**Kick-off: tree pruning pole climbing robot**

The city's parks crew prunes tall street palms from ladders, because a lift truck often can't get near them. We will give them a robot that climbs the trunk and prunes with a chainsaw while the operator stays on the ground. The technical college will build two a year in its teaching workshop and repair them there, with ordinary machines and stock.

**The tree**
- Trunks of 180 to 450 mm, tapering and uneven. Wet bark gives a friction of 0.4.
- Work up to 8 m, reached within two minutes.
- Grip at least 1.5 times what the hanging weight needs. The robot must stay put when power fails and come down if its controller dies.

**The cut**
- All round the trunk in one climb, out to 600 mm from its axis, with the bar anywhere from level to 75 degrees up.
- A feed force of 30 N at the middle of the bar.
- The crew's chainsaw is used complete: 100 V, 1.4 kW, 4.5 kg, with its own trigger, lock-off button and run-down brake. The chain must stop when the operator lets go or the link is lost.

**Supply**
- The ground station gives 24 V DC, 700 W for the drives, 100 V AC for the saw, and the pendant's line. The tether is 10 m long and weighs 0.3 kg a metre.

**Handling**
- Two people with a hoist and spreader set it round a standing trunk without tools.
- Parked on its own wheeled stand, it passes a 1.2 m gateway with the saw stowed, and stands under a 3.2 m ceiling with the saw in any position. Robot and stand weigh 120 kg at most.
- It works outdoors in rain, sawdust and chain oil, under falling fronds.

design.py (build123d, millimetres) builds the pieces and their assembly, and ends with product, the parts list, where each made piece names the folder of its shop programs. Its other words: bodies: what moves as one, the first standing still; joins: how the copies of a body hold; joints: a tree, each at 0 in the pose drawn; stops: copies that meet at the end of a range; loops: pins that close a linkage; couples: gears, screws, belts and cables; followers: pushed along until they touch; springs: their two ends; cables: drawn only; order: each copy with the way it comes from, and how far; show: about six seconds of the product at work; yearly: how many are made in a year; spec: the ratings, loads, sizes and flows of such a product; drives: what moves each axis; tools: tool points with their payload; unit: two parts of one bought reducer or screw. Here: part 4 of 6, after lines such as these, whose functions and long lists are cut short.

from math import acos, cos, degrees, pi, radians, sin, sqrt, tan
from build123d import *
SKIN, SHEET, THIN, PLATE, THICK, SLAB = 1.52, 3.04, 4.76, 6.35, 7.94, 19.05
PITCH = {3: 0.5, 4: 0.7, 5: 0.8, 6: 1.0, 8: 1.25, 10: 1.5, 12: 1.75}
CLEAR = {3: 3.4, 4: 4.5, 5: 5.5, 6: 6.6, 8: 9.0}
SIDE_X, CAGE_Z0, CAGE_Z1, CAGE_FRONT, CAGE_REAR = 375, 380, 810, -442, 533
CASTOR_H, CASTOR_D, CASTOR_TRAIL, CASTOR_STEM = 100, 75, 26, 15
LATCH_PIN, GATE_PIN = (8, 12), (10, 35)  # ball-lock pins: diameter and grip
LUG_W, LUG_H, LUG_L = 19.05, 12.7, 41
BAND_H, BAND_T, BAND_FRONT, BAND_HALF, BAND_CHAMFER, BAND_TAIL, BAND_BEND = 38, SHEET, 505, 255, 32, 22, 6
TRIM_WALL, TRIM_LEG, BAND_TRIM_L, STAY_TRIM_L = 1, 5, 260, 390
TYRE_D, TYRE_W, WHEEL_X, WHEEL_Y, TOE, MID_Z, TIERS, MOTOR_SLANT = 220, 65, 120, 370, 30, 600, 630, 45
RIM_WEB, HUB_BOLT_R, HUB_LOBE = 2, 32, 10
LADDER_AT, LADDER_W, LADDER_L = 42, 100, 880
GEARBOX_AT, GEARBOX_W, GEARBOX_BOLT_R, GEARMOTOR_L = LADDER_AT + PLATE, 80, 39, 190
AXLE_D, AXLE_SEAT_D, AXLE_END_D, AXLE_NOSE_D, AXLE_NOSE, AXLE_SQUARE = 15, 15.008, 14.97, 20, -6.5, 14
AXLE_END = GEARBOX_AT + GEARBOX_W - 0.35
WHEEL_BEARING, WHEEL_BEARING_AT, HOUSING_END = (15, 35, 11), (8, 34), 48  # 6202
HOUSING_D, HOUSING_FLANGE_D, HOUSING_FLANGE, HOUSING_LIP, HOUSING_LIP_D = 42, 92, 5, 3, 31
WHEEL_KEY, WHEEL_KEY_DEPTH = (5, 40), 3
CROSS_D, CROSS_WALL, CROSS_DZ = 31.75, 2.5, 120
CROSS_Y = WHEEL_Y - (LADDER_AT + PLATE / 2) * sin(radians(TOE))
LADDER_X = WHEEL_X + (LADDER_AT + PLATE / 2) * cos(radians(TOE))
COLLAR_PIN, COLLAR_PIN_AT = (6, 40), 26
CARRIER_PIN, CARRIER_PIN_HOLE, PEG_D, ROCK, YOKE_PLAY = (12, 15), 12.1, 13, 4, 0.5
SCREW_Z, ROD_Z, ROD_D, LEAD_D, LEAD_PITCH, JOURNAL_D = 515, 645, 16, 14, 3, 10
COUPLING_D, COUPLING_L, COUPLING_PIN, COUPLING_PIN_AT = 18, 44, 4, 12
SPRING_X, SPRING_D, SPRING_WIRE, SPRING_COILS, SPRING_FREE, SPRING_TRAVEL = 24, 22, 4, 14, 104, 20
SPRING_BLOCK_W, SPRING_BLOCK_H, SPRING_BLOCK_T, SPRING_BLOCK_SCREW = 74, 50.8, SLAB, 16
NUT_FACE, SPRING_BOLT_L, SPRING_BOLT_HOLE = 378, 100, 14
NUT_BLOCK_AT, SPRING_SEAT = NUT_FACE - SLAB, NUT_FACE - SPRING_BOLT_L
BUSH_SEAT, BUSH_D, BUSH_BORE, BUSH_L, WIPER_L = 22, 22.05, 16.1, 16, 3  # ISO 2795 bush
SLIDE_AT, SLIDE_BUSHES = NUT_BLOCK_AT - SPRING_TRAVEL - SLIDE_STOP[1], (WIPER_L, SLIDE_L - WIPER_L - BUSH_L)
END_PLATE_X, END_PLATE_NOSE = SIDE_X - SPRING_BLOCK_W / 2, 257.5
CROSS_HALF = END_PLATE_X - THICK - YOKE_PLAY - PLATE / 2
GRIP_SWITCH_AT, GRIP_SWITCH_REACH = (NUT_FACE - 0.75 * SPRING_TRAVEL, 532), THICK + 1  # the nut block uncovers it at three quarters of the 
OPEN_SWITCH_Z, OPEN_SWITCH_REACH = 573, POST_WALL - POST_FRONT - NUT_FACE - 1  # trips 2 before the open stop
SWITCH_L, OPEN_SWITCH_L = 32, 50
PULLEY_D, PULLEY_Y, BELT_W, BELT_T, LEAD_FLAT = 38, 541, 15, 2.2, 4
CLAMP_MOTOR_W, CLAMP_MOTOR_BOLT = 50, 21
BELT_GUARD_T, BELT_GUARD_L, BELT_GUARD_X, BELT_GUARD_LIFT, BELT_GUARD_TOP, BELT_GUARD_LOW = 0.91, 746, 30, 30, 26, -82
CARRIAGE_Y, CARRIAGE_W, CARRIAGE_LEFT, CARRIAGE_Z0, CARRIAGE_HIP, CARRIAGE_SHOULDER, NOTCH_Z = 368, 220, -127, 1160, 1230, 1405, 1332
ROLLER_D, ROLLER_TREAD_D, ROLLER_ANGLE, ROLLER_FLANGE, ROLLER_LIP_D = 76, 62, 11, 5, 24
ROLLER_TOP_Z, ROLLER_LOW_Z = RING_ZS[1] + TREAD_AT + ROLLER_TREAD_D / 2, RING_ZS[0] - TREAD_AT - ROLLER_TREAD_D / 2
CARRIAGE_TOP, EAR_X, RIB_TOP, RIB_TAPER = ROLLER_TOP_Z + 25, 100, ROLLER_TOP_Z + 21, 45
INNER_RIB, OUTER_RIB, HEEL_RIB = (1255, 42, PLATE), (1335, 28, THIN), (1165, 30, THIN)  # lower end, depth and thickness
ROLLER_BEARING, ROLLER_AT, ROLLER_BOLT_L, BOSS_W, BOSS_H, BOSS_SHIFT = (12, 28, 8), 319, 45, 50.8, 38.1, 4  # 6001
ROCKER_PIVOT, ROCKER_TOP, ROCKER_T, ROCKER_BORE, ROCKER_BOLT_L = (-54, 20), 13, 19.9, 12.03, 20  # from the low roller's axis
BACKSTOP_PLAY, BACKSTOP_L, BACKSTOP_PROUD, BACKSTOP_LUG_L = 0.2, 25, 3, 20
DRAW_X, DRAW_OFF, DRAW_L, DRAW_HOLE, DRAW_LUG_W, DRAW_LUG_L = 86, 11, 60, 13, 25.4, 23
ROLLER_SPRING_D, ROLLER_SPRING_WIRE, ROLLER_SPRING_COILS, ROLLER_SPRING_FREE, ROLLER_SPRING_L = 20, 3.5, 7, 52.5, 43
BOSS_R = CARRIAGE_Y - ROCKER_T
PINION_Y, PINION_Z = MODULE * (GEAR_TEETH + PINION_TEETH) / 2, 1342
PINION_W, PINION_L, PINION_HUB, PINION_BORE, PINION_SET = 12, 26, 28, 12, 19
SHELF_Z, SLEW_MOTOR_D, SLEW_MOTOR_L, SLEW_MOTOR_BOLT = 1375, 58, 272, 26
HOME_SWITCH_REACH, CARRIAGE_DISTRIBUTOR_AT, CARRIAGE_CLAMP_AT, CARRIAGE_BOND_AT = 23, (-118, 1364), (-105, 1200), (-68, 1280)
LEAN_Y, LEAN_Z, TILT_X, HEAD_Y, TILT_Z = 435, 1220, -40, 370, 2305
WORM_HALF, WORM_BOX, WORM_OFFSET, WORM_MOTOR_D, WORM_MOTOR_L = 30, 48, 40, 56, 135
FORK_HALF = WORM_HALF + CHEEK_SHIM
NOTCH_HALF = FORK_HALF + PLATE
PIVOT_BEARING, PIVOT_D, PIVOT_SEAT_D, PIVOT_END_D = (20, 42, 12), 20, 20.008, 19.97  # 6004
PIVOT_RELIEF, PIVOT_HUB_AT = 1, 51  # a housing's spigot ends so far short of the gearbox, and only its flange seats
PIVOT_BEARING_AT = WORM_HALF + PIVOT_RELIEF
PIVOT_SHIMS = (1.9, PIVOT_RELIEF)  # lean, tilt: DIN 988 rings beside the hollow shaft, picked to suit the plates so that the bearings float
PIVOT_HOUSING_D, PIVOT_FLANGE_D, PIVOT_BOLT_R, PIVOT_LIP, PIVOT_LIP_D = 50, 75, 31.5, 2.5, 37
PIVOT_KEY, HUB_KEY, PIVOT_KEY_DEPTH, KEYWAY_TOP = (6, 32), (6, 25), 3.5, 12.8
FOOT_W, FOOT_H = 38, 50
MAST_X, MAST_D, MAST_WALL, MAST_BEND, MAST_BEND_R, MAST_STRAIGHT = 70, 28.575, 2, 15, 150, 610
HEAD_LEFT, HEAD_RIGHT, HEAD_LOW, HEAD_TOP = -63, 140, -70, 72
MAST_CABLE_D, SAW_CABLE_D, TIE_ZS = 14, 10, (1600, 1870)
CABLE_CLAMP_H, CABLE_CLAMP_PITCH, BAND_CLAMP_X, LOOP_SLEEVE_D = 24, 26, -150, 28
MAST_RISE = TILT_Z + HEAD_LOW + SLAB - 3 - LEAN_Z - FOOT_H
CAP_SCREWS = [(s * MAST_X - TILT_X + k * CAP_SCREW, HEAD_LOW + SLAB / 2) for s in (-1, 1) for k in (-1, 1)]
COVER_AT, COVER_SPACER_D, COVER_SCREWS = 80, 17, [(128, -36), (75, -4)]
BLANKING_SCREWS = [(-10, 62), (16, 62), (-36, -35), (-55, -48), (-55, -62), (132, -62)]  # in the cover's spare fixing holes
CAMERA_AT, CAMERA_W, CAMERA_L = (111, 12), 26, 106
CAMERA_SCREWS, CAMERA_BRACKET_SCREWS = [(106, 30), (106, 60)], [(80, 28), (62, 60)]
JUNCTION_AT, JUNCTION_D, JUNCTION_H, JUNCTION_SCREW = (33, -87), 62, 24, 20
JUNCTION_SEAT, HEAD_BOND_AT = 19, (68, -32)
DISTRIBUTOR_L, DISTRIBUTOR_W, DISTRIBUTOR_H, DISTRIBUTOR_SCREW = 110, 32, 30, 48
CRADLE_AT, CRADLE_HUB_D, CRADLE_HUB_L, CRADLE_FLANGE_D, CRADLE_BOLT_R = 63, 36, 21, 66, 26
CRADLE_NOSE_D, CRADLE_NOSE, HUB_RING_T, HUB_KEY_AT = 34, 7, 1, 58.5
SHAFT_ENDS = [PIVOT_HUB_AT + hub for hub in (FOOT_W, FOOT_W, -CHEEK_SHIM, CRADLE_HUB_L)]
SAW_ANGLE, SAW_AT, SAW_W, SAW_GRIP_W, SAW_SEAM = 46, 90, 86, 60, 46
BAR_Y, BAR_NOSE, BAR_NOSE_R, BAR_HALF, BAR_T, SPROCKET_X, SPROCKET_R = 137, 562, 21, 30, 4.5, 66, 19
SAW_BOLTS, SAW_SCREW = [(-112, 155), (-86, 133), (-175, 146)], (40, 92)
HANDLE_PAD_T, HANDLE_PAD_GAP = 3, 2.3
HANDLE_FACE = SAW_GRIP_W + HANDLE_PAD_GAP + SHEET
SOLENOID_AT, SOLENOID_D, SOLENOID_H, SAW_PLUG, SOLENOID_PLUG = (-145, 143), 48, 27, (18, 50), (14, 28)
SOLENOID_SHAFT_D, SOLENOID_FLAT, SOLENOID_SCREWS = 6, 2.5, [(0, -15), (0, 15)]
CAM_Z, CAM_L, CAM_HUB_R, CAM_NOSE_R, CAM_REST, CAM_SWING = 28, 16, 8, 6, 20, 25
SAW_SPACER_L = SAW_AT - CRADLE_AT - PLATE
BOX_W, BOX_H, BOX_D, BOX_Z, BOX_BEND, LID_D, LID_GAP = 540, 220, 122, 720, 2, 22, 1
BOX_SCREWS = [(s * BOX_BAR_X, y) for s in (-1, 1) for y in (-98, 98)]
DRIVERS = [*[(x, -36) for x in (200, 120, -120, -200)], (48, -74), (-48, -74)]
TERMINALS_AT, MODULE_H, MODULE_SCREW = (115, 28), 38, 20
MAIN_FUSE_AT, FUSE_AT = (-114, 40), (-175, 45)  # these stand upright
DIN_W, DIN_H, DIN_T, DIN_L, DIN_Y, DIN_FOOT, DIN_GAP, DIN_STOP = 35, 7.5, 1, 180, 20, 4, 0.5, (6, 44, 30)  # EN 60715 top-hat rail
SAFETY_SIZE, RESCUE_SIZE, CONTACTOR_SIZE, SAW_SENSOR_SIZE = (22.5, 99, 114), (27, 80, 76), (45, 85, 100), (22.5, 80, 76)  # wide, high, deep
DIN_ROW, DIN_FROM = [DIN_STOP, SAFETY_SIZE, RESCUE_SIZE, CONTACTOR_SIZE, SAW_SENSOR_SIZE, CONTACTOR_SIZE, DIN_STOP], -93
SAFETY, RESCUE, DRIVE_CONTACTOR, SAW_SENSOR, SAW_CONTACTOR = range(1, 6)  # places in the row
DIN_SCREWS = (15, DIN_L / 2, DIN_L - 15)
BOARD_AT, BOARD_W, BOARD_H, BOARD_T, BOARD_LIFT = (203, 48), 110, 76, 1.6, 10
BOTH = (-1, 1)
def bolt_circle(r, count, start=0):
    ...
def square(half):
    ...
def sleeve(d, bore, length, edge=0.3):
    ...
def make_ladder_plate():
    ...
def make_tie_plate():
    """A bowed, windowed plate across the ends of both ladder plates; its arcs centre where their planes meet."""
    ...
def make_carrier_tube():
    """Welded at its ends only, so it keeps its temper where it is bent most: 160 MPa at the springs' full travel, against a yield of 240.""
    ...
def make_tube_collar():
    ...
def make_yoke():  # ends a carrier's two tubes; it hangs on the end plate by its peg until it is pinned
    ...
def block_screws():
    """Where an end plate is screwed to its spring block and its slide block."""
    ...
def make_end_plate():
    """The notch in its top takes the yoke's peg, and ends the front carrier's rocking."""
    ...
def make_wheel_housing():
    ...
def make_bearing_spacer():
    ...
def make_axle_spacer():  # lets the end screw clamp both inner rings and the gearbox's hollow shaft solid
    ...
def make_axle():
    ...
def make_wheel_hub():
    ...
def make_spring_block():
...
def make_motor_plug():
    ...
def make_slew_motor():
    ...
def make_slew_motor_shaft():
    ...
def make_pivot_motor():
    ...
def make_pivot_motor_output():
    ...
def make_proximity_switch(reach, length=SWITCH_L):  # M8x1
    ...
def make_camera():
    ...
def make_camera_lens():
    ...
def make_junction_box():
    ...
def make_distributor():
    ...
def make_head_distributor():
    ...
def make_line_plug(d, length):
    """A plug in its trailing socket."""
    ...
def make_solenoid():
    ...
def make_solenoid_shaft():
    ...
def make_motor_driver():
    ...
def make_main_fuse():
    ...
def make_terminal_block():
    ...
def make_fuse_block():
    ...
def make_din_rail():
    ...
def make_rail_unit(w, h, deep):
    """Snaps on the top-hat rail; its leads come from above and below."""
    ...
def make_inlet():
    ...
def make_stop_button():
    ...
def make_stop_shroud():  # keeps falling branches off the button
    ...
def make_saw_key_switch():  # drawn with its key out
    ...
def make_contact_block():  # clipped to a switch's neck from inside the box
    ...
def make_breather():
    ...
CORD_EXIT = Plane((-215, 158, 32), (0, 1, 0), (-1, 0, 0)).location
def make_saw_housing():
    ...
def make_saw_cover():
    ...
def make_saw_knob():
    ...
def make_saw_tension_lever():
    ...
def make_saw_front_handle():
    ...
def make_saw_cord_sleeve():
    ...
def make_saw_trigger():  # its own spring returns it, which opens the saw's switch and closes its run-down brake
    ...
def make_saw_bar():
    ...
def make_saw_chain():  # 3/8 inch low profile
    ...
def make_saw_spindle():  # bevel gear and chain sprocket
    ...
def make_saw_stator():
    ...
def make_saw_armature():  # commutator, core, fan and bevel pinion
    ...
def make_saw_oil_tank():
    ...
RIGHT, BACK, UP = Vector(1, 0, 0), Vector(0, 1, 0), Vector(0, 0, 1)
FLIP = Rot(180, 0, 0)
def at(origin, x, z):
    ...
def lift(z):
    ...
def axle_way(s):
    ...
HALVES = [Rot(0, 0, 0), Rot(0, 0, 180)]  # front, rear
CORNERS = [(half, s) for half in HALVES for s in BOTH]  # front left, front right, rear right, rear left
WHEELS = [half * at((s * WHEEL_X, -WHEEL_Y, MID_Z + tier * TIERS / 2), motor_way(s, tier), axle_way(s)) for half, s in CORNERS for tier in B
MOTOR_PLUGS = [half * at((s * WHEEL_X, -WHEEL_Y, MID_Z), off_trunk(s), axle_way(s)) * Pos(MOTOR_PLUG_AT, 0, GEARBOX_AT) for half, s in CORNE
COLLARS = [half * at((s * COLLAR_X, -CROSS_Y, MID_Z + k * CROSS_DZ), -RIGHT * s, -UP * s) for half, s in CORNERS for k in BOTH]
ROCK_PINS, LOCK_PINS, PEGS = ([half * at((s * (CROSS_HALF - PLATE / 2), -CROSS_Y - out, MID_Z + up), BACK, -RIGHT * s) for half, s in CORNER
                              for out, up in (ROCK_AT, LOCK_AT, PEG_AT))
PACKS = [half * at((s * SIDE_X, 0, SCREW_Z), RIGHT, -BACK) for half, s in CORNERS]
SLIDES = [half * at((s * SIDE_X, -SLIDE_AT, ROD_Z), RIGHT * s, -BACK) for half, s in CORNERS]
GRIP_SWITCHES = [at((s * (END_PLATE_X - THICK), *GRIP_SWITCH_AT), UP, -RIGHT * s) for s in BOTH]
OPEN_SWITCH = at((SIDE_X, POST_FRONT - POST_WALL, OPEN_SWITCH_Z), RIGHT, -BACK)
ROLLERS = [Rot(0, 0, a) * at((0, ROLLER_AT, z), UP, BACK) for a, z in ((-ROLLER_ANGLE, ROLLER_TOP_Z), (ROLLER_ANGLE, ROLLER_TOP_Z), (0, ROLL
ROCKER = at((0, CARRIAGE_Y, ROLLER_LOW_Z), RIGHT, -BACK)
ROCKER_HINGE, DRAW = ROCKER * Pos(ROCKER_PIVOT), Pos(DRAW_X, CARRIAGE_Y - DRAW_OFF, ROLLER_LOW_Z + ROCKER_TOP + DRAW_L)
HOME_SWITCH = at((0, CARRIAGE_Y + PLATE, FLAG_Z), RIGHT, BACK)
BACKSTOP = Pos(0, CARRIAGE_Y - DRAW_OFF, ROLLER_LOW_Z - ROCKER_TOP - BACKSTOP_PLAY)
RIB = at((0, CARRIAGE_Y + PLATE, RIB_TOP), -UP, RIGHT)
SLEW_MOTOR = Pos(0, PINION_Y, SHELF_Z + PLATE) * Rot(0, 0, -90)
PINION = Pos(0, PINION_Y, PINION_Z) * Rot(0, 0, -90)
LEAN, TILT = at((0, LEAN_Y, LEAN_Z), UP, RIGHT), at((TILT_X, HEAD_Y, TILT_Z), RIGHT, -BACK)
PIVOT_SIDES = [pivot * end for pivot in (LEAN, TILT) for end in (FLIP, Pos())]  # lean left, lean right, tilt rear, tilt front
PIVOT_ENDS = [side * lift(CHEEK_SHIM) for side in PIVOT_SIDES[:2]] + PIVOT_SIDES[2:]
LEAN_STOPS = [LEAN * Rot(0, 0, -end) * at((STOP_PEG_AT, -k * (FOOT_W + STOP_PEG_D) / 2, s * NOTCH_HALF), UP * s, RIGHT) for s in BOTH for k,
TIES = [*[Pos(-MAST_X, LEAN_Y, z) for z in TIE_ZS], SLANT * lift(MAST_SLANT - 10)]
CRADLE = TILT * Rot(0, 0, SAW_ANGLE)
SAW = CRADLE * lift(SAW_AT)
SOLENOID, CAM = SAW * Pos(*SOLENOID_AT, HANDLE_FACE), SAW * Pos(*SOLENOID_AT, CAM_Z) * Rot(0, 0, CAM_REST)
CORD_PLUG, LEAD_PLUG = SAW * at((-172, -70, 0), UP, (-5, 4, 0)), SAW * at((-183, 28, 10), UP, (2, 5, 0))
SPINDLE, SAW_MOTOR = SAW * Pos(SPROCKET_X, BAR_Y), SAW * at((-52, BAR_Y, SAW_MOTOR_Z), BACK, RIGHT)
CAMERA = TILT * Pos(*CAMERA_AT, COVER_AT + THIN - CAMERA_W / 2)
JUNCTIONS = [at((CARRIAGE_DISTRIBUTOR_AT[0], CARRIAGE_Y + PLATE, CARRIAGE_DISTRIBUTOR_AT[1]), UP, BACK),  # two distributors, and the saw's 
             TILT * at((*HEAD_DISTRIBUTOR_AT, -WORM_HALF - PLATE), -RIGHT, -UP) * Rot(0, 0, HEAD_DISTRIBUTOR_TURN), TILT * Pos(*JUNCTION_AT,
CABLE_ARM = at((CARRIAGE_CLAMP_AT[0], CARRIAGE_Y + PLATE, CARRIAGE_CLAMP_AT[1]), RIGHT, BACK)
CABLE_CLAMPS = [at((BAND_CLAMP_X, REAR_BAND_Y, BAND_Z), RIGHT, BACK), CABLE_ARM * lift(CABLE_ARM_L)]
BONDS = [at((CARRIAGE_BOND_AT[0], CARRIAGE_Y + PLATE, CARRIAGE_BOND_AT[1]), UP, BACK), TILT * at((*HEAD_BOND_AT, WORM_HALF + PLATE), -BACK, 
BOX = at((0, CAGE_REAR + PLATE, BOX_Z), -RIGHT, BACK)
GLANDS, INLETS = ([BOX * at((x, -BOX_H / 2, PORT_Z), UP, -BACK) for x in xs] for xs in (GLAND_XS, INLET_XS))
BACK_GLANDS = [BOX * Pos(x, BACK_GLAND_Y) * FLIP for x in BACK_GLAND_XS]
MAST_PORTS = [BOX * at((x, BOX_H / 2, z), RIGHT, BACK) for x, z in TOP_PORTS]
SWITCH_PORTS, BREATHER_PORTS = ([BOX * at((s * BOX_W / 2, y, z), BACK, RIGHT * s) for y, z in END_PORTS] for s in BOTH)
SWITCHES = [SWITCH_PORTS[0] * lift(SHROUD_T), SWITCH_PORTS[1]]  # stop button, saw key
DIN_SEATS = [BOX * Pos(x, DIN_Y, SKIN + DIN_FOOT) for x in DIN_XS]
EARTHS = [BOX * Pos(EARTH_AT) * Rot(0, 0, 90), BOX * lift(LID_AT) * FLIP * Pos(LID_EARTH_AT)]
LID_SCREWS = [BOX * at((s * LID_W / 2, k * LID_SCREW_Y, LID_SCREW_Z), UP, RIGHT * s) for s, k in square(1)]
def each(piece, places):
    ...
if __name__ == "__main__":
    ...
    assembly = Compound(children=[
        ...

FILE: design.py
        *each(make_clamp_spring(), [pack * Pos(k * SPRING_X, 0, SPRING_SEAT) for pack in PACKS for k in BOTH]),  # Clamp spring
        *each(make_shoulder_screw(SPRING_BOLT_L), [pack * Pos(k * SPRING_X, 0, NUT_FACE) for pack in PACKS for k in BOTH]),  # Spring bolt
        *each(make_spring_block(), [half * at((s * SIDE_X, SPRING_BLOCK_T / 2 - SPRING_SEAT, SCREW_Z), RIGHT * s, -BACK) for half, s in CORNERS]),  # Spring block
        *each(make_slide_block(), SLIDES),  # Slide block
        *each(make_guide_bush(), [*[slide * lift(z) for slide in SLIDES for z in SLIDE_BUSHES], *[pack * Pos(0, ROD_Z - SCREW_Z, NUT_FACE - BUSH_L) for pack in PACKS]]),  # Guide bush
        *each(make_rod_wiper(), [slide * lift(z) * end for slide in SLIDES for z in SLIDE_BUSHES for end in (FLIP, lift(BUSH_L))]),  # Rod wiper

        *each(make_end_plate(), [half * at((s * (END_PLATE_X - THICK / 2) + THICK / 2, -CROSS_Y, MID_Z), -BACK, -RIGHT) for half, s in CORNERS]),  # End plate
        *each(make_cap_screw(8, 20), [half * at((s * (END_PLATE_X - THICK), -y, z), UP, -RIGHT * s) for half, s in CORNERS for y, z in block_screws()]),  # Block screw
        *each(make_proximity_switch(GRIP_SWITCH_REACH), GRIP_SWITCHES),  # Grip sensor
        OPEN_SWITCH * make_proximity_switch(OPEN_SWITCH_REACH, OPEN_SWITCH_L),  # Open sensor-1
        *each(make_carrier_tube(), [half * Pos(-CROSS_HALF, -CROSS_Y, MID_Z + k * CROSS_DZ) for half in HALVES for k in BOTH]),  # Carrier tube
        *each(make_tube_cap(CROSS_D, CROSS_WALL), [half * at((s * CROSS_HALF, -CROSS_Y, MID_Z + k * CROSS_DZ), UP, RIGHT * s) for half, s in CORNERS for k in BOTH]),  # Carrier plug
        *each(make_tube_collar(), COLLARS),  # Tube collar
        *each(make_spring_pin(*COLLAR_PIN), [collar * Pos(COLLAR_PIN_AT, 0) for collar in COLLARS]),  # Collar pin
        *each(make_yoke(), [half * at((s * CROSS_HALF + PLATE / 2, -CROSS_Y, MID_Z), -BACK, -RIGHT) for half, s in CORNERS]),  # Yoke
        *each(make_cap_screw(8, 8), [peg * FLIP * lift(PLATE) for peg in PEGS]),  # Yoke peg
        *each(make_lock_pin(*CARRIER_PIN), ROCK_PINS + LOCK_PINS[2:]),  # Carrier pin
        *each(make_ladder_plate(), [half * at((s * WHEEL_X, -WHEEL_Y, MID_Z), UP, axle_way(s)) * lift(LADDER_AT) for half, s in CORNERS]),  # Ladder plate

        *each(make_tie_plate(), [half * Pos(0, LADDER_X / tan(radians(TOE)) - CROSS_Y, MID_Z + z) for half in HALVES for z in (-LADDER_L / 2 - THIN, LADDER_L / 2)]),  # Tie plate
        *each(make_motor_plug(), MOTOR_PLUGS),  # Motor plug
        *each(make_cap_screw(5, 12), [plug * FLIP * lift(PLATE) for plug in MOTOR_PLUGS]),  # Plug screw
        *each(make_wheel_housing(), WHEELS),  # Wheel housing
        *each(make_outer_ring(*WHEEL_BEARING), [wheel * lift(z) for wheel in WHEELS for z in WHEEL_BEARING_AT]),  # Wheel bearing outer
        *each(make_inner_ring(*WHEEL_BEARING), [wheel * lift(z) for wheel in WHEELS for z in WHEEL_BEARING_AT]),  # Wheel bearing inner
        *each(make_bearing_spacer(), [wheel * lift(WHEEL_BEARING_AT[0] + WHEEL_BEARING[2]) for wheel in WHEELS]),  # Bearing spacer
        *each(make_axle_spacer(), [wheel * lift(WHEEL_BEARING_AT[0] + WHEEL_BEARING[2]) for wheel in WHEELS]),  # Axle spacer
        *each(make_wheel_motor(), [wheel * lift(GEARBOX_AT) for wheel in WHEELS]),  # Wheel motor
        *each(make_wheel_motor_output(), [wheel * lift(GEARBOX_AT) for wheel in WHEELS]),  # Wheel motor output
        *each(make_cap_screw(6, 20), [wheel * Pos(x, y, LADDER_AT - HOUSING_FLANGE) * FLIP for wheel in WHEELS for x, y in bolt_circle(GEARBOX_BOLT_R, 4, 45)]),  # Wheel motor screw
        *each(make_axle(), WHEELS),  # Axle
        *each(make_wheel_hub(), [wheel * lift(-RIM_WEB - THIN) for wheel in WHEELS]),  # Wheel hub
        *each(make_rim(), WHEELS),  # Rim
        *each(make_tyre(), WHEELS),  # Tyre
        *each(make_cap_screw(8, 16), [wheel * Pos(x, y, -RIM_WEB - THIN) * FLIP for wheel in WHEELS for x, y in bolt_circle(HUB_BOLT_R, 3)]),  # Hub screw
        *each(sleeve(24, CLEAR[6], 3), [wheel * FLIP * lift(RIM_WEB + THIN) for wheel in WHEELS]),  # Wheel washer
        *each(make_button_screw(6, 14), [wheel * FLIP * lift(RIM_WEB + THIN + 3) for wheel in WHEELS]),  # Wheel screw
        *each(make_key(*WHEEL_KEY), [wheel * Pos(AXLE_D / 2 - WHEEL_KEY_DEPTH, 0, AXLE_END - WHEEL_KEY[1] / 2) for wheel in WHEELS]),  # Axle key
        *each(sleeve(24, CLEAR[5], 3), [wheel * lift(GEARBOX_AT + GEARBOX_W + 0.5) for wheel in WHEELS]),  # Axle washer
        *each(make_button_screw(5, 14), [wheel * lift(GEARBOX_AT + GEARBOX_W + 3.5) for wheel in WHEELS]),  # Axle screw

        at((0, CARRIAGE_Y + PLATE, LEAN_Z), RIGHT, -BACK) * make_carriage_plate(),  # Carriage plate-1
        *each(make_carriage_cheek(), [LEAN * lift(z) for z in (-NOTCH_HALF, FORK_HALF)]),  # Carriage cheek
        *each(make_cheek_shim(), [LEAN * lift(z) for z in (-FORK_HALF, WORM_HALF)]),  # Cheek shim
        *each(make_inner_rib(), [RIB * lift(x) for x in (-NOTCH_HALF - PLATE, NOTCH_HALF)]),  # Inner rib
        *each(make_outer_rib(), [RIB * lift(x) for x in (-EAR_X, EAR_X - THIN)]),  # Outer rib
        at((-NOTCH_HALF, CARRIAGE_Y + PLATE, HEEL_RIB[0] + THIN), -RIGHT, -UP) * make_heel_rib(),  # Heel rib-1
        Pos(0, PINION_Y, SHELF_Z) * make_motor_shelf(),  # Motor shelf-1
        *each(make_nut_bar(), [Pos(s * SLEW_MOTOR_BOLT, PINION_Y, SHELF_Z - PLATE) for s in BOTH]),  # Nut bar
        *each(make_top_roller_boss(), [Rot(0, 0, k * ROLLER_ANGLE) * at((0, BOSS_R, ROLLER_TOP_Z), BACK, UP * k) for k in BOTH]),  # Top roller boss
        *each(make_stop_peg(), LEAN_STOPS),  # Stop peg
        BACKSTOP * at((0, DRAW_OFF, -BACKSTOP_PROUD - LUG_H / 2), -BACK, UP) * make_backstop_lug(),  # Backstop lug-1
        BACKSTOP * FLIP * lift(BACKSTOP_L) * make_set_screw(8, BACKSTOP_L),  # Backstop screw-1
        BACKSTOP * FLIP * lift(BACKSTOP_PROUD + LUG_H) * make_nut(8, 13, 4),  # Backstop nut-1
        ROCKER * make_roller_rocker(),  # Roller rocker-1
        ROCKER_HINGE * lift(ROCKER_BOLT_L) * make_shoulder_screw(ROCKER_BOLT_L),  # Rocker bolt-1
        ROCKER_HINGE * FLIP * lift(PLATE) * make_nut(10, 16, 5),  # Rocker nut-1
        DRAW * at((0, DRAW_OFF, -ROLLER_SPRING_L - LUG_H / 2), -BACK, UP) * make_spring_lug(),  # Spring lug-1
        DRAW * lift(-ROLLER_SPRING_L) * make_roller_spring(),  # Roller spring-1
        DRAW * make_shoulder_screw(DRAW_L),  # Draw bolt-1
        *each(make_track_roller(), ROLLERS),  # Track roller
        *each(make_outer_ring(*ROLLER_BEARING), [roller * lift(z) for roller in ROLLERS for z in (ROLLER_BEARING[2], 0)]),  # Roller bearing outer
        *each(make_inner_ring(*ROLLER_BEARING), [roller * lift(z) for roller in ROLLERS for z in (ROLLER_BEARING[2], 0)]),  # Roller bearing inner
        *each(make_roller_spacer(), [roller * lift(2 * ROLLER_BEARING[2]) for roller in ROLLERS]),  # Roller spacer
        *each(make_roller_bolt(), [roller * FLIP for roller in ROLLERS]),  # Roller bolt
        SLEW_MOTOR * make_slew_motor(),  # Slew motor-1
        SLEW_MOTOR * make_slew_motor_shaft(),  # Slew motor shaft-1
        *each(make_cap_screw(5, 20), [SLEW_MOTOR * Pos(x, y, 6) for x, y in square(SLEW_MOTOR_BOLT)]),  # Slew motor screw
        PINION * make_pinion(),  # Pinion-1
        PINION * at((-PINION_BORE / 2 - 7, 0, PINION_SET), UP, -RIGHT) * make_set_screw(5, 8),  # Pinion set screw-1
        HOME_SWITCH * make_proximity_switch(HOME_SWITCH_REACH),  # Home sensor-1

        *each(make_pivot_motor(), [LEAN, TILT]),  # Pivot motor
        *each(make_pivot_motor_output(), [LEAN, CRADLE]),  # Pivot motor output
        *each(make_pivot_housing(), PIVOT_ENDS),  # Pivot housing
        *each(make_outer_ring(*PIVOT_BEARING), [end * lift(PIVOT_BEARING_AT) for end in PIVOT_ENDS]),  # Pivot bearing outer
        *each(make_inner_ring(*PIVOT_BEARING), [end * lift(PIVOT_BEARING_AT) for end in PIVOT_ENDS]),  # Pivot bearing inner
        *each(make_pivot_spacer(), [end * lift(PIVOT_BEARING_AT + PIVOT_BEARING[2]) for end in PIVOT_ENDS[:3]]),  # Pivot spacer
        *each(make_shim_ring(PIVOT_SHIMS[0]), [side * lift(WORM_HALF) for side in PIVOT_SIDES[:2]]),  # Lean shim
        *each(make_shim_ring(PIVOT_SHIMS[1]), [side * lift(WORM_HALF) for side in PIVOT_SIDES[2:]]),  # Tilt shim
        CRADLE * lift(PIVOT_BEARING_AT + PIVOT_BEARING[2]) * make_shim_ring(HUB_RING_T),  # Hub ring-1
        *each(make_cap_screw(5, 20), [end * Pos(x, y, WORM_HALF + PLATE + HOUSING_FLANGE) for end in PIVOT_ENDS for x, y in bolt_circle(PIVOT_BOLT_R, 4, 45)]),  # Pivot housing screw
        *each(sleeve(32, CLEAR[6], 3), [side * lift(end) for side, end in zip(PIVOT_SIDES, SHAFT_ENDS)]),  # Shaft washer
        *each(make_button_screw(6, 16), [side * lift(end + 3) for side, end in zip(PIVOT_SIDES, SHAFT_ENDS)]),  # Shaft screw
        LEAN * make_lean_shaft(),  # Lean shaft-1
        CRADLE * make_tilt_shaft(),  # Tilt shaft-1
        *each(make_key(*PIVOT_KEY), [shaft * Pos(PIVOT_D / 2 - PIVOT_KEY_DEPTH, 0, z) for shaft, keys in ((LEAN, LEAN_KEYS), (CRADLE, TILT_KEYS[:1])) for _, z in keys]),  # Shaft key
        CRADLE * Pos(PIVOT_D / 2 - PIVOT_KEY_DEPTH, 0, HUB_KEY_AT) * make_square_key(*HUB_KEY),  # Hub key-1
        *each(make_mast_foot(), [LEAN * lift(s * MAST_X - FOOT_W / 2) for s in BOTH]),  # Mast foot
        *each(make_mast_tube(), [LEAN * Pos(FOOT_H, 0, s * MAST_X) for s in BOTH]),  # Mast tube
        *each(make_mast_cap(), [Pos(s * MAST_X, HEAD_Y, TILT_Z + HEAD_LOW) for s in BOTH]),  # Mast cap
        *each(make_tube_cap(MAST_D, MAST_WALL), [Pos(s * MAST_X, HEAD_Y, LEAN_Z + FOOT_H + MAST_RISE) for s in BOTH]),  # Mast plug
        TILT * lift(WORM_HALF) * make_head_front_plate(),  # Head front plate-1
        TILT * lift(-WORM_HALF - PLATE) * make_head_rear_plate(),  # Head rear plate-1
        *each(make_cap_screw(5, 16), [TILT * Pos(spot) * end * lift(WORM_HALF + PLATE) for end in (FLIP, Pos()) for spot in CAP_SCREWS]),  # Head screw
        TILT * lift(COVER_AT) * make_head_cover(),  # Head cover-1
        *each(make_cover_spacer(), [TILT * Pos(x, y, WORM_HALF + PLATE) for x, y in COVER_SCREWS]),  # Cover spacer
        *each(make_cap_screw(5, 55), [TILT * Pos(x, y, COVER_AT + THIN) for x, y in COVER_SCREWS]),  # Cover screw
        *each(make_button_screw(4, 5), [TILT * Pos(x, y, COVER_AT + THIN) for x, y in BLANKING_SCREWS]),  # Blanking screw
        TILT * lift(COVER_AT + THIN) * make_camera_bracket(),  # Camera bracket-1
        CAMERA * make_camera(),  # Camera-1
        CAMERA * at((0, CAMERA_L - 30, 0), RIGHT, BACK) * make_camera_lens(),  # Camera lens-1
        *each(make_button_screw(4, 8), [TILT * Pos(x, y, COVER_AT + THIN + SHEET) for x, y in CAMERA_SCREWS + CAMERA_BRACKET_SCREWS]),  # Camera screw
        JUNCTIONS[0] * make_distributor(),  # Distributor-1
        JUNCTIONS[1] * make_head_distributor(),  # Head distributor-1
        JUNCTIONS[2] * make_junction_box(),  # Junction box-1
        *each(make_cable_tie(), TIES),  # Cable tie
        CABLE_ARM * make_cable_arm(),  # Cable arm-1
        CABLE_ARM * FLIP * lift(PLATE) * make_cap_screw(6, 16),  # Cable arm screw-1
        *each(make_cable_clamp(), CABLE_CLAMPS),  # Cable clamp
        *each(make_cap_screw(5, 35), [clamp * lift(CABLE_CLAMP_H) for clamp in CABLE_CLAMPS]),  # Cable clamp screw
        CABLE_CLAMPS[0] * FLIP * lift(BAND_T) * make_lock_nut(5),  # Cable clamp nut-1
        *each(make_button_screw(5, 6), [bond * lift(1) for bond in BONDS]),  # Bond screw
        *each(make_cap_screw(4, 25), [box * Pos(k * apart, 0, JUNCTION_SEAT) for box, apart in zip(JUNCTIONS, (DISTRIBUTOR_SCREW, JUNCTION_SCREW, JUNCTION_SCREW)) for k in BOTH]),  # Junction screw

        CRADLE * lift(PIVOT_HUB_AT) * make_cradle_hub(),  # Cradle hub-1
        CRADLE * lift(CRADLE_AT) * make_saw_cradle(),  # Saw cradle-1
        *each(make_cap_screw(6, 16), [CRADLE * Pos(x, y, CRADLE_AT + PLATE) for x, y in bolt_circle(CRADLE_BOLT_R, 4, 45)]),  # Cradle screw
        *each(make_saw_spacer(), [SAW * Pos(x, y, -SAW_SPACER_L) for x, y in (*SAW_BOLTS, SAW_SCREW)]),  # Saw spacer
        *each(make_handle_plate(), [SAW, SAW * lift(SAW_GRIP_W + HANDLE_PAD_GAP)]),  # Handle plate
        SAW * lift(SAW_GRIP_W + HANDLE_PAD_GAP - HANDLE_PAD_T) * make_handle_pad(),  # Handle pad-1
        *each(make_handle_spacer(), [SAW * Pos(x, y, SHEET) for x, y in SAW_BOLTS]),  # Handle spacer
        *each(make_cap_screw(6, 100), [SAW * Pos(x, y, HANDLE_FACE) for x, y in SAW_BOLTS]),  # Saw bolt
        *each(make_lock_nut(6), [CRADLE * Pos(x, y, CRADLE_AT) * FLIP for x, y in SAW_BOLTS]),  # Saw nut
        CRADLE * Pos(*SAW_SCREW, CRADLE_AT) * FLIP * make_cap_screw(6, 40),  # Saw screw-1
        SOLENOID * make_solenoid(),  # Solenoid-1
        SOLENOID * Rot(0, 0, CAM_REST) * make_solenoid_shaft(),  # Solenoid shaft-1
        *each(make_button_screw(4, 10), [SOLENOID * Pos(x, y, -SHEET) * FLIP for x, y in SOLENOID_SCREWS]),  # Solenoid screw
        CAM * make_trigger_cam(),  # Trigger cam-1
        CAM * at((-SOLENOID_FLAT - 5, 0, THICK / 2), UP, -RIGHT) * make_set_screw(4, 5),  # Cam set screw-1
        LEAD_PLUG * make_line_plug(*SOLENOID_PLUG),  # Solenoid plug-1
        CORD_PLUG * make_line_plug(*SAW_PLUG),  # Saw plug-1
        SAW * make_saw_housing(),  # Saw housing-1
        SAW * lift(SAW_W) * make_saw_cover(),  # Saw cover-1
        SAW * Pos(90, BAR_Y, SAW_W + 18) * make_saw_knob(),  # Saw knob-1
        SAW * lift(SAW_W + 18) * make_saw_tension_lever(),  # Saw tensioner-1
        SAW * lift(12) * make_saw_front_handle(),  # Saw front handle-1
        SAW * make_saw_trigger(),  # Saw trigger-1
        SAW * CORD_EXIT * make_saw_cord_sleeve(),  # Saw cord sleeve-1
        SAW * Pos(0, BAR_Y, SAW_W) * make_saw_bar(),  # Saw bar-1
        SAW * Pos(0, BAR_Y, SAW_W) * make_saw_chain(),  # Saw chain-1
        SAW * lift(3) * make_saw_oil_tank(),  # Saw oil tank-1
        SAW_MOTOR * make_saw_stator(),  # Saw stator-1
        SAW_MOTOR * make_saw_armature(),  # Saw armature-1
        SPINDLE * make_saw_spindle(),  # Saw spindle-1

        BOX * at((0, 0, 0), BACK, RIGHT) * make_control_box(),  # Control box-1
        *each(make_box_end(), [BOX * at((x, 0, 0), BACK, RIGHT) for x in (-BOX_W / 2, BOX_W / 2 - SKIN)]),  # Box end
        BOX * lift(LID_AT - SKIN) * FLIP * make_lid_gasket(),  # Lid gasket-1
        BOX * lift(LID_AT) * FLIP * make_box_lid(),  # Box lid-1
        *each(make_lid_screw(), LID_SCREWS),  # Lid screw
        *each(make_button_screw(5, 8), [BOX * Pos(x, y, SKIN) for x, y in BOX_SCREWS]),  # Box screw
        *each(make_motor_driver(), [BOX * Pos(x, y, SKIN) for x, y in DRIVERS]),  # Motor driver
        BOX * Pos(DIN_FROM, DIN_Y, SKIN) * make_din_rail(),  # DIN rail-1
        *each(make_nut(4, 7, 3.2), [BOX * Pos(DIN_FROM + x, DIN_Y, SKIN + DIN_T) for x in DIN_SCREWS]),  # Rail nut
        *each(make_rail_unit(*DIN_STOP), DIN_SEATS[::6]),  # End clamp
        DIN_SEATS[SAFETY] * make_rail_unit(*SAFETY_SIZE),  # Safety relay-1
        DIN_SEATS[RESCUE] * make_rail_unit(*RESCUE_SIZE),  # Rescue relay-1
        *each(make_rail_unit(*CONTACTOR_SIZE), [DIN_SEATS[DRIVE_CONTACTOR], DIN_SEATS[SAW_CONTACTOR]]),  # Contactor
        DIN_SEATS[SAW_SENSOR] * make_rail_unit(*SAW_SENSOR_SIZE),  # Saw current sensor-1
        BOX * at((*FUSE_AT, SKIN), BACK, UP) * make_fuse_block(),  # Fuse block-1
        BOX * Pos(*TERMINALS_AT, SKIN) * make_terminal_block(),  # Terminal block-1
        *each(make_button_screw(4, 8), [BOX * Pos(spot) * FLIP for spot in module_screws()]),  # Module screw
        BOX * Pos(*BOARD_AT, SKIN + BOARD_LIFT) * make_controller_board(),  # Controller board-1
        *each(make_board_spacer(), [BOX * Pos(x, y, SKIN) for x, y in board_screws()]),  # Board spacer
        *each(make_button_screw(3, 6), [BOX * Pos(spot) * end for end in (FLIP, lift(SKIN + BOARD_LIFT + BOARD_T)) for spot in board_screws()]),  # Board screw
        BOX * at((*MAIN_FUSE_AT, SKIN), BACK, UP) * make_main_fuse(),  # Main fuse-1
        *each(make_gland(16, 8), GLANDS + BACK_GLANDS),  # Gland
        *each(make_nut(16, 19, 3), [gland * FLIP * lift(SKIN) for gland in GLANDS + BACK_GLANDS]),  # Gland nut
        *each(make_gland(22, MAST_CABLE_D + 1), MAST_PORTS),  # Mast gland
        *each(make_nut(22, 27, 4), [gland * FLIP * lift(SKIN) for gland in MAST_PORTS]),  # Mast gland nut
        INLETS[0] * make_inlet(),  # Drive inlet-1
        INLETS[1] * make_inlet(),  # Mains inlet-1
        INLETS[2] * make_inlet(),  # Pendant socket-1
        SWITCH_PORTS[0] * make_stop_shroud(),  # Stop shroud-1
        SWITCHES[0] * make_stop_button(),  # Stop button-1
        SWITCHES[0] * make_contact_block(),  # Stop contacts-1
        SWITCHES[1] * make_saw_key_switch(),  # Saw key switch-1
        SWITCHES[1] * make_contact_block(),  # Key contacts-1
        *each(make_breather(), BREATHER_PORTS),  # Breather
        *each(make_nut(22, 27, 5), [port * FLIP * lift(SKIN) for port in INLETS + SWITCH_PORTS + BREATHER_PORTS]),  # Panel nut
        *each(make_button_screw(5, 16), [earth * FLIP for earth in EARTHS]),  # Earth stud
        *each(make_nut(5, 8, 4.7), [earth * lift(SKIN) for earth in EARTHS]),  # Earth nut
        *each(make_earth_lug(), [earth * lift(SKIN + 4.7) for earth in EARTHS] + BONDS),  # Earth lug
        *each(make_lock_nut(5), [earth * lift(SKIN + 5.7) for earth in EARTHS]),  # Earth lock nut
    ])


# ---------------------------------------------------------------- the product
def n(name, *numbers):
    return [f"{name}-{k}" for k in numbers or (1,)]


def lot(name, count, k=1):
    """The k-th set of so many copies."""
    return n(name, *range((k - 1) * count + 1, k * count + 1))


def ones(*names, k=1):
    return [f"{name}-{k}" for name in names]


def spot(place, x=0, y=0, z=0):
    return (place * Pos(x, y, z)).position


def way(place, x=0, y=0, z=1):
    return spot(place, x, y, z) - spot(place)


def made(material, finish, *names):
    return {name: {"folder": name.lower().replace(" ", "_"), "material": material, "finish": finish} for name in names}


def bought(what, finish, material, grams, threads=None):
    return {"bought": what, "finish": finish, "material": material, "grams": grams, **({"threads": threads} if threads else {})}


def threads(d, z0, z1, spots=((0, 0),), male=False, pitch=None):
    return [{"male": male, "d": d, "pitch": pitch or PITCH[d], "from": [x, y, z0], "to": [x, y, z1]} for x, y in spots]


def joined(how, first, second):
    """Joins copies pairwise; each of the shorter list takes an equal share of the longer."""
    count = max(len(first), len(second))
    return [[first[k * len(first) // count], second[k * len(second) // count], how] for k in range(count)]


def hinge(name, on, moves, place, span=None, **more):
    return {"name": name, "type": "hinge", "on": on, "moves": moves, "at": spot(place), "axis": way(place), **({"range": span} if span else {}), **more}


def slide(name, on, moves, point, axis, span, **more):
    return {"name": name, "type": "slide", "on": on, "moves": moves, "at": point, "axis": axis, "range": span, **more}


def put(copies, side=None, travel=60):
    return {"put": copies, **({"from": side, "travel": travel} if side is not None else {})}


def unit(name, steps, side=None, travel=60):
    """A group that is built aside and then put in."""
    return [{"group": name, "steps": steps}, put([f"@{name}"], side, travel)]


def bearing(name, k):
    return ones(f"{name} bearing outer", f"{name} bearing inner", k=k)


AL, AL_TUBE, AL_SHEET, STEEL = "aluminium 6061-T6", "aluminium 6063-T6", "aluminium 5052-H32", "mild steel S235"
CASTOR = "swivel castor 75 with brake and M10 stem, 60 kg"
WHEEL = "pneumatic wheel 2.50-4 with inner tube"
WHEEL_MOTOR = "hollow-shaft worm gear motor 24 V 60 W, 300:1, with brake and encoder"
CLAMP_MOTOR = "hollow-shaft worm gear motor 24 V 100 W, 60:1, with encoder and hexagon hand-winding spindle"
SLEW_GEARMOTOR = "planetary gear motor 24 V 30 W, 100:1, with brake, multi-turn absolute encoder and geared limit switches"
PIVOT_MOTOR = "self-locking hollow-shaft worm gear motor 24 V 30 W, 1500:1, with absolute encoder"
LEAD_SCREW = "lead screw pair Tr14x3, one right- and one left-handed, with machined ends and a bronze flange nut each"
FLANGE_UNIT = "two-bolt flange ball bearing unit KFL000, bore 10"
BELT_IDLER = "timing idler 5M, 25 teeth, on ball bearings, with M8 stud"
CHAINSAW = "electric chainsaw 100 V 1400 W with universal motor, bevel gearbox and trigger-worked run-down brake, double insulated"
ROTARY_SOLENOID = "rotary solenoid 24 V 42 W, 25 degrees, 0.4 N m at half duty, with return spring"
STOP_SWITCH = "latching emergency stop button 22 mm, two contacts, 24 V 3 A"
KEY_SWITCH = "key switch 22 mm, 24 V 3 A, whose key comes out only when it is off"
VIDEO = "bullet camera 24 V 2 W"
SENSOR = "inductive proximity sensor M8x1 with plug, 24 V, PNP, 3 mm on all metals"
SAW_FIXED = ones("Saw housing", "Saw cover", "Saw knob", "Saw tensioner", "Saw front handle", "Saw cord sleeve", "Saw bar", "Saw chain", "Saw oil tank", "Saw stator")
ON_DIN_RAIL = lot("End clamp", 2) + lot("Contactor", 2) + ones("Safety relay", "Rescue relay", "Saw current sensor")
MODULE_THREADS = threads(4, 0, 9, [(k * MODULE_SCREW, 0) for k in BOTH])

pieces = {
    **made(STEEL, "#2c2e30 paint", "Stand leg", "Tail leg", "Stand rail", "Deck rail", "Stand cross tube", "Stand stretcher", "Stand arm", "Stand pin",
           "Stand brace", "Gusset", "Leg plug", "Deck tab"),
    **made("plywood", "#c98a12 paint", "Deck"),
    **made("rubber", "black rubber", "Deck pad", "Handle pad"),
    **made("foam", "black rubber", "Lid gasket"),
    **made(AL_TUBE, "aluminium", "Bottom rail", "Top rail", "End post", "Cross rail", "Strut socket", "Gate shoe", "Knee tie"),
    **made(AL, "aluminium", "Strut leg", "Hoop slope", "Hoop bar", "Side slope", "Side post", "Hoop post", "Ring post", "Ring rail", "Gate rail", "Mast tube"),
    **made("aluminium 7075-T6", "aluminium", "Cradle hub"),
    **made(AL, "aluminium", "Middle post", "Box bar", "Ring bracket", "Gear lug", "Motor pillar", "Clamp motor plate", "Nut block", "Spring block", "Slide block",
           "End plate", "Carrier tube", "Tube collar", "Yoke", "Ladder plate", "Tie plate", "Wheel housing", "Bearing spacer", "Carriage plate",
           "Carriage cheek", "Motor shelf", "Top roller boss", "Roller rocker", "Track roller", "Pivot housing", "Pivot spacer", "Mast foot", "Mast cap",
           "Head front plate", "Head rear plate", "Head cover", "Cover spacer", "Saw cradle", "Saw spacer", "Handle spacer", "Inner rib", "Outer rib", "Axle spacer",
           "Latch bracket", "Home flag", "Stop peg", "Spring lug", "Trigger cam", "Lifting eye", "Backstop lug", "Heel rib", "Nut bar", "Cable arm"),
    **made(AL_SHEET, "aluminium", "Splice plate", "Guard band", "Guard strap", "Rear band", "Rear stay", "Camera bracket", "Cheek shim"),
    **made(AL_SHEET, "#cfc6ad paint", "Control box", "Box end", "Box lid"),
    **made(AL_SHEET, "#2c2e30 paint", "Belt guard"),
    **made(STEEL, "blackened steel", "Ring gear", "Gate gear"),
    **made(AL, "#5a4034 paint", "Handle plate"),
    **made("structural steel S355", "zinc steel", "Axle", "Wheel hub"),
    **made("steel C45", "blackened steel", "Pinion", "Lean shaft", "Tilt shaft", "Screw coupling"),
    **made("stainless steel 303", "stainless steel", "Roller spacer", "Crush sleeve"),
    **made("spring steel", "#b98a6e paint", "Clamp spring", "Roller spring"),
    **made("FR4", "green plastic", "Controller board"),

    # Screws in tapped holes are set with medium threadlocker.
    **{name: {"bought": size} for size, names in {
        "ISO4762 M4x25": ["Junction screw"], "ISO4762 M5x12": ["Splice screw", "Gear screw", "Plug screw", "Clamp motor screw"],
        "ISO4762 M5x16": ["Head screw"], "ISO4762 M5x20": ["Lead nut screw", "Pivot housing screw", "Slew motor screw"], "ISO4762 M5x35": ["Cable clamp screw"], "ISO4762 M5x55": ["Cover screw"],
        "ISO4762 M6x16": ["Pillar screw", "Cradle screw", "Cable arm screw"], "ISO4762 M6x18": ["Flange bearing screw"],
        "ISO4762 M6x20": ["Wheel motor screw"], "ISO4762 M6x40": ["Saw screw"], "ISO4762 M6x45": ["Strut bolt"],
        "ISO4762 M8x8": ["Yoke peg"], "ISO4762 M8x16": ["Hub screw"], "ISO4762 M8x20": ["Block screw"],
        "ISO7380 M3x6": ["Board screw"], "ISO7380 M4x5": ["Blanking screw"], "ISO7380 M4x8": ["Camera screw", "Module screw"], "ISO7380 M4x10": ["Solenoid screw"],
        "ISO7380 M5x6": ["Bond screw"], "ISO7380 M5x8": ["Box screw", "Guard screw"], "ISO7380 M5x14": ["Axle screw", "Deck screw"], "ISO7380 M5x16": ["Earth stud"],
        "ISO7380 M6x14": ["Wheel screw"], "ISO7380 M6x16": ["Shaft screw"], "TAPPING 4.2x9.5": ["Lid screw"],
        "ISO4026 M4x5": ["Cam set screw"], "ISO4026 M4x6": ["Pulley set screw"], "ISO4026 M5x8": ["Pinion set screw"], "ISO4026 M8x25": ["Backstop screw"], "ISO4035 M8": ["Backstop nut"],
        "ISO4032 M4": ["Rail nut"], "ISO4032 M5": ["Earth nut"], "ISO4035 M10": ["Rocker nut"], "ISO7040 M5": ["Strap nut", "Earth lock nut", "Cable clamp nut"],
        "ISO7040 M6": ["Strut nut", "Saw nut", "Flange bearing nut"], "ISO7040 M8": ["Idler nut"], "ISO7089 M6": ["Strut washer", "Flange bearing washer"],
        "BEARING 6202": ["Wheel bearing outer", "Wheel bearing inner"], "BEARING 6001": ["Roller bearing outer", "Roller bearing inner"],
        "BEARING 6004": ["Pivot bearing outer", "Pivot bearing inner"]}.items() for name in names},
    "Strap screw": {"bought": "ISO7380 M5x16", "finish": "stainless steel"},
    "Saw bolt": {"bought": "ISO4762 M6x100", "finish": "stainless steel"},
    "Castor fork": bought(CASTOR, "zinc steel", "steel", 150, threads(10, 0, CASTOR_STEM, male=True)),
    "Castor wheel": bought(CASTOR, "black plastic", "PA6", 100),
    "Tyre": bought(WHEEL, "black rubber", "rubber", 560),
    "Rim": bought(WHEEL, "#c41e22 paint", "steel", 340, threads(8, -RIM_WEB, 9, bolt_circle(HUB_BOLT_R, 3))),
    "Wheel motor": bought(WHEEL_MOTOR, "#a4abb0 paint", "aluminium", 1900, threads(6, 0, 12, bolt_circle(GEARBOX_BOLT_R, 4, 45))),
    "Wheel motor output": bought(WHEEL_MOTOR, "steel", "steel", 300),
    "Clamp motor": bought(CLAMP_MOTOR, "#a4abb0 paint", "aluminium", 1100, threads(5, 0, 10, square(CLAMP_MOTOR_BOLT))),
    "Clamp motor output": bought(CLAMP_MOTOR, "steel", "steel", 140),
    "Slew motor": bought(SLEW_GEARMOTOR, "black paint", "aluminium", 1600),
    "Slew motor shaft": bought(SLEW_GEARMOTOR, "steel", "steel", 150),
    "Pivot motor": bought(PIVOT_MOTOR, "#23302b paint", "aluminium", 1400,
                          [t for s in BOTH for t in threads(5, s * WORM_HALF, s * (WORM_HALF - 12), bolt_circle(PIVOT_BOLT_R, 4, 45))]),
    "Pivot motor output": bought(PIVOT_MOTOR, "steel", "steel", 400),
    "Lead screw": bought(LEAD_SCREW, "blackened steel", "steel", 540),
    "Front lead screw": bought(LEAD_SCREW, "blackened steel", "steel", 400),
    "Lead nut": bought(LEAD_SCREW, "bronze", "bronze", 90),
    "Flange bearing": bought(FLANGE_UNIT, "zinc", "zinc", 45),
    "Flange bearing ring": bought(FLANGE_UNIT, "steel", "steel", 20),
    "Guide rod": bought("hollow linear shaft 16 g6, hardened, cut to length", "chrome", "steel", 880),
    "Guide bush": bought(f"self-lubricating polymer plain bearing {ROD_D} x {BUSH_SEAT} x {BUSH_L}, runs dry or wet, 20 MPa", "dark grey plastic", "acetal (POM)", 4),
    "Rod wiper": bought(f"rod wiper ring {ROD_D} x {BUSH_SEAT} x {WIPER_L}", "black rubber", "rubber NBR", 1),
    "Rod collar": bought("clamp collar 16 x 34 x 13", "aluminium", "aluminium", 26),
    "Stop collar": bought("clamp collar for Tr14x3, 28 x 11", "blackened steel", "steel", 38),
    "Coupling pin": bought(f"spring pin ISO 8752 {COUPLING_PIN} x {COUPLING_D}", "blackened steel", "spring steel", 1),
    "Collar pin": bought("spring pin ISO 8752 {} x {}".format(*COLLAR_PIN), "stainless steel", "stainless steel", 6),
    **{name: bought("ball-lock pin {} x {}".format(*size), "stainless steel", "stainless steel", grams)
       for name, size, grams in (("Latch pin", LATCH_PIN, 22), ("Gate pin", GATE_PIN, 45), ("Carrier pin", CARRIER_PIN, 45))},
    "Pulley": bought("timing pulley 5M, 25 teeth, D-bore 10", "aluminium", "aluminium", 55,
                     [{"male": False, "d": 4, "pitch": 0.7, "from": [0, 10, BELT_W + 7], "to": [0, LEAD_FLAT, BELT_W + 7]}]),
    "Belt": bought("timing belt 1635-5M-15", "black rubber", "rubber", 90),
    "Idler stud": bought(BELT_IDLER, "zinc steel", "steel", 40, threads(8, 0, -16, male=True)),
    "Idler wheel": bought(BELT_IDLER, "aluminium", "aluminium", 65),
    **{name: bought(f"shoulder screw ISO 7379 12 x {length}", "blackened steel", "steel", grams, threads(10, -length, -length - 16, male=True))
       for name, length, grams in (("Spring bolt", SPRING_BOLT_L, 112), ("Draw bolt", DRAW_L, 77), ("Rocker bolt", ROCKER_BOLT_L, 42))},
    "Roller bolt": bought("low-head socket screw DIN 7984 M12 x 45", "blackened steel", "steel", 46, threads(12, -16, -ROLLER_BOLT_L, male=True)),
    "Axle key": bought("parallel key DIN 6885 A 5 x 5 x 40", "steel", "steel", 8),
    "Shaft key": bought("parallel key DIN 6885 A 6 x 6 x 32", "steel", "steel", 9),
    "Hub key": bought("parallel key DIN 6885 B {0} x {0} x {1}".format(*HUB_KEY), "steel", "steel", 7),
    **{name: bought(f"shim ring DIN 988 20 x 28 x {t}", "steel", "steel", round(2.4 * t)) for name, t in zip(("Lean shim", "Tilt shim", "Hub ring"), (*PIVOT_SHIMS, HUB_RING_T))},
    "Wheel washer": bought("shaft end washer 24 x 6.6 x 3", "zinc steel", "steel", 10),
    "Axle washer": bought("shaft end washer 24 x 5.5 x 3", "zinc steel", "steel", 10),
    "Shaft washer": bought("shaft end washer 32 x 6.6 x 3", "zinc steel", "steel", 18),
    "Grip sensor": bought(f"{SENSOR}, normally closed", "nickel", "brass", 15, threads(8, 0, -GRIP_SWITCH_REACH, male=True, pitch=1)),
    "Open sensor": bought(f"{SENSOR}, long barrel", "nickel", "brass", 20, threads(8, 0, -OPEN_SWITCH_REACH, male=True, pitch=1)),
    "Home sensor": bought(SENSOR, "nickel", "brass", 15, threads(8, 0, -HOME_SWITCH_REACH, male=True, pitch=1)),
    "Camera": bought(VIDEO, "aluminium", "aluminium", 80, [t for x, y in CAMERA_SCREWS for t in threads(4, CAMERA_W / 2, CAMERA_W / 2 - 7, [(x - CAMERA_AT[0], y - CAMERA_AT[1])])]),
    "Camera lens": bought(VIDEO, "#4a423c plastic", "ABS", 30),
    "Junction box": bought("round junction box with screw lid and three terminals, 250 V 30 A", "#127a5c plastic", "PC", 80),
    "Distributor": bought("sealed plug-in distributor 24 V, 18 poles, with two M23 and three M12 keyed sockets and their plugs", "black plastic", "PA6", 260),
    "Head distributor": bought("sealed plug-in distributor 24 V, 18 poles, with one M23 and three M12 keyed sockets and their plugs", "black plastic", "PA6", 170),
    "Saw plug": bought("sealed plug and trailing socket, 250 V 30 A", "grey plastic", "PA6", 40),
    "Solenoid plug": bought("sealed two-pole plug and trailing socket, 24 V 5 A", "black plastic", "PA6", 8),
    "Solenoid": bought(ROTARY_SOLENOID, "zinc steel", "steel", 215, threads(4, 0, 8, SOLENOID_SCREWS)),
    "Solenoid shaft": bought(ROTARY_SOLENOID, "steel", "steel", 50),
    "Saw housing": bought(CHAINSAW, "#14586a plastic", "PA6-GF30", 1100, threads(6, 0, 15, [SAW_SCREW])),
    "Saw cover": bought(CHAINSAW, "#9b9788 plastic", "PA6-GF30", 180),
    "Saw knob": bought(CHAINSAW, "black plastic", "PA6", 20),
    "Saw tensioner": bought(CHAINSAW, "#14586a plastic", "PA6", 15),
    "Saw front handle": bought(CHAINSAW, "black plastic", "PA6", 70),
    "Saw trigger": bought(CHAINSAW, "black plastic", "PA6", 10),
    "Saw cord sleeve": bought(CHAINSAW, "black rubber", "rubber", 10),
    "Saw bar": bought(CHAINSAW, "#c2c2bc paint", "steel", 620),
    "Saw chain": bought(CHAINSAW, "blackened steel", "steel", 220),
    "Saw oil tank": bought(CHAINSAW, "white plastic", "HDPE", 230),
    "Saw stator": bought(CHAINSAW, "steel", "steel", 1100),
    "Saw armature": bought(CHAINSAW, "copper", "steel", 660),
    "Saw spindle": bought(CHAINSAW, "steel", "steel", 260),
    "Motor driver": bought("dual DC motor driver 24 V, 2 x 15 A, with RS-485, encoder inputs, current sensing and brake outputs", "black paint", "aluminium", 90, MODULE_THREADS),
    "Contactor": bought("two-pole contactor 40 A with mirror contact, coil 24 V 2 W with suppressor, for DIN rail", "grey plastic", "PA6", 350),
    "Fuse block": bought("six-way blade fuse block with 15 A fuses and 0 V return bus", "black plastic", "PA6", 110, MODULE_THREADS),
    "Main fuse": bought("three-way fuse holder 24 V, with one 40 A and two 3 A fuses", "black plastic", "PA6", 60, MODULE_THREADS),
    "Safety relay": bought("two-channel safety relay 24 V 2 W, with two 6 A outputs, monitored reset and feedback loop, for DIN rail", "#e0b010 plastic", "PA6", 180),
    "Rescue relay": bought("relay with four changeover contacts 3 A, coil 24 V 1 W, in a socket for DIN rail", "grey plastic", "PA6", 90),
    "Saw current sensor": bought("isolated current transducer 250 V 50 A, output 0 to 5 V, for DIN rail", "grey plastic", "PA6", 70),
    "DIN rail": bought("top-hat rail EN 60715 35 x 7.5, cut to length", "zinc steel", "steel", 60),
    "End clamp": bought("end clamp for DIN rail", "grey plastic", "PA6", 6),
    "Terminal block": bought("two-tier plug-in terminal block, 18 poles, 24 V 10 A", "grey plastic", "PA6", 60, MODULE_THREADS),
    "Board spacer": bought("hexagon spacer M3 x 10", "brass", "brass", 2, threads(3, 0, BOARD_LIFT)),
    "Guard spacer": bought("male-female hexagon spacer M5 x 30", "zinc steel", "steel", 12, threads(5, 0, -8, male=True) + threads(5, BELT_GUARD_LIFT, BELT_GUARD_LIFT - 10)),
    "Leg cap": bought("ribbed tube insert 38", "black plastic", "LDPE", 5),
    "Post cap": bought("ribbed tube insert 25", "#c4c6c8 plastic", "LDPE", 2),
    "Mast plug": bought("ribbed tube insert 28", "black plastic", "LDPE", 3),
    "Carrier plug": bought("ribbed tube insert 32", "black plastic", "LDPE", 4),
    "Motor plug": bought("keyed twin plug and socket, 2 x 8 poles, 24 V 10 A", "#dcd8cc plastic", "PA6", 45, threads(5, 0, 10)),
    **{name: bought(f"edge protector for 3 mm sheet, {length} long", "#c4c6c8 plastic", "PVC", grams) for name, length, grams in (("Band trim", BAND_TRIM_L, 7), ("Stay trim", STAY_TRIM_L, 11))},
    "Cable tie": bought("cable tie 4.8 x 200", "black plastic", "PA6", 1),
    "Cable clamp": bought("twin cable clamp for 14 and 10", "black plastic", "PP", 14),
    "Breather": bought("membrane breather plug M22x1", "grey plastic", "PA6", 8, threads(22, 0, -12, male=True, pitch=1)),
    "Gland": bought("cable gland M16x1.5 for 4 to 8", "black plastic", "PA6", 7, threads(16, 0, -8, male=True, pitch=1.5)),
    "Gland nut": bought("gland lock nut M16x1.5", "nickel", "brass", 3, threads(16, 0, 3, pitch=1.5)),
    "Mast gland": bought("cable gland M22x1.5 for 10 to 15", "black plastic", "PA6", 12, threads(22, 0, -8, male=True, pitch=1.5)),
    "Mast gland nut": bought("gland lock nut M22x1.5", "nickel", "brass", 8, threads(22, 0, 4, pitch=1.5)),
    "Earth lug": bought("crimp ring terminal M5", "zinc", "copper", 2),
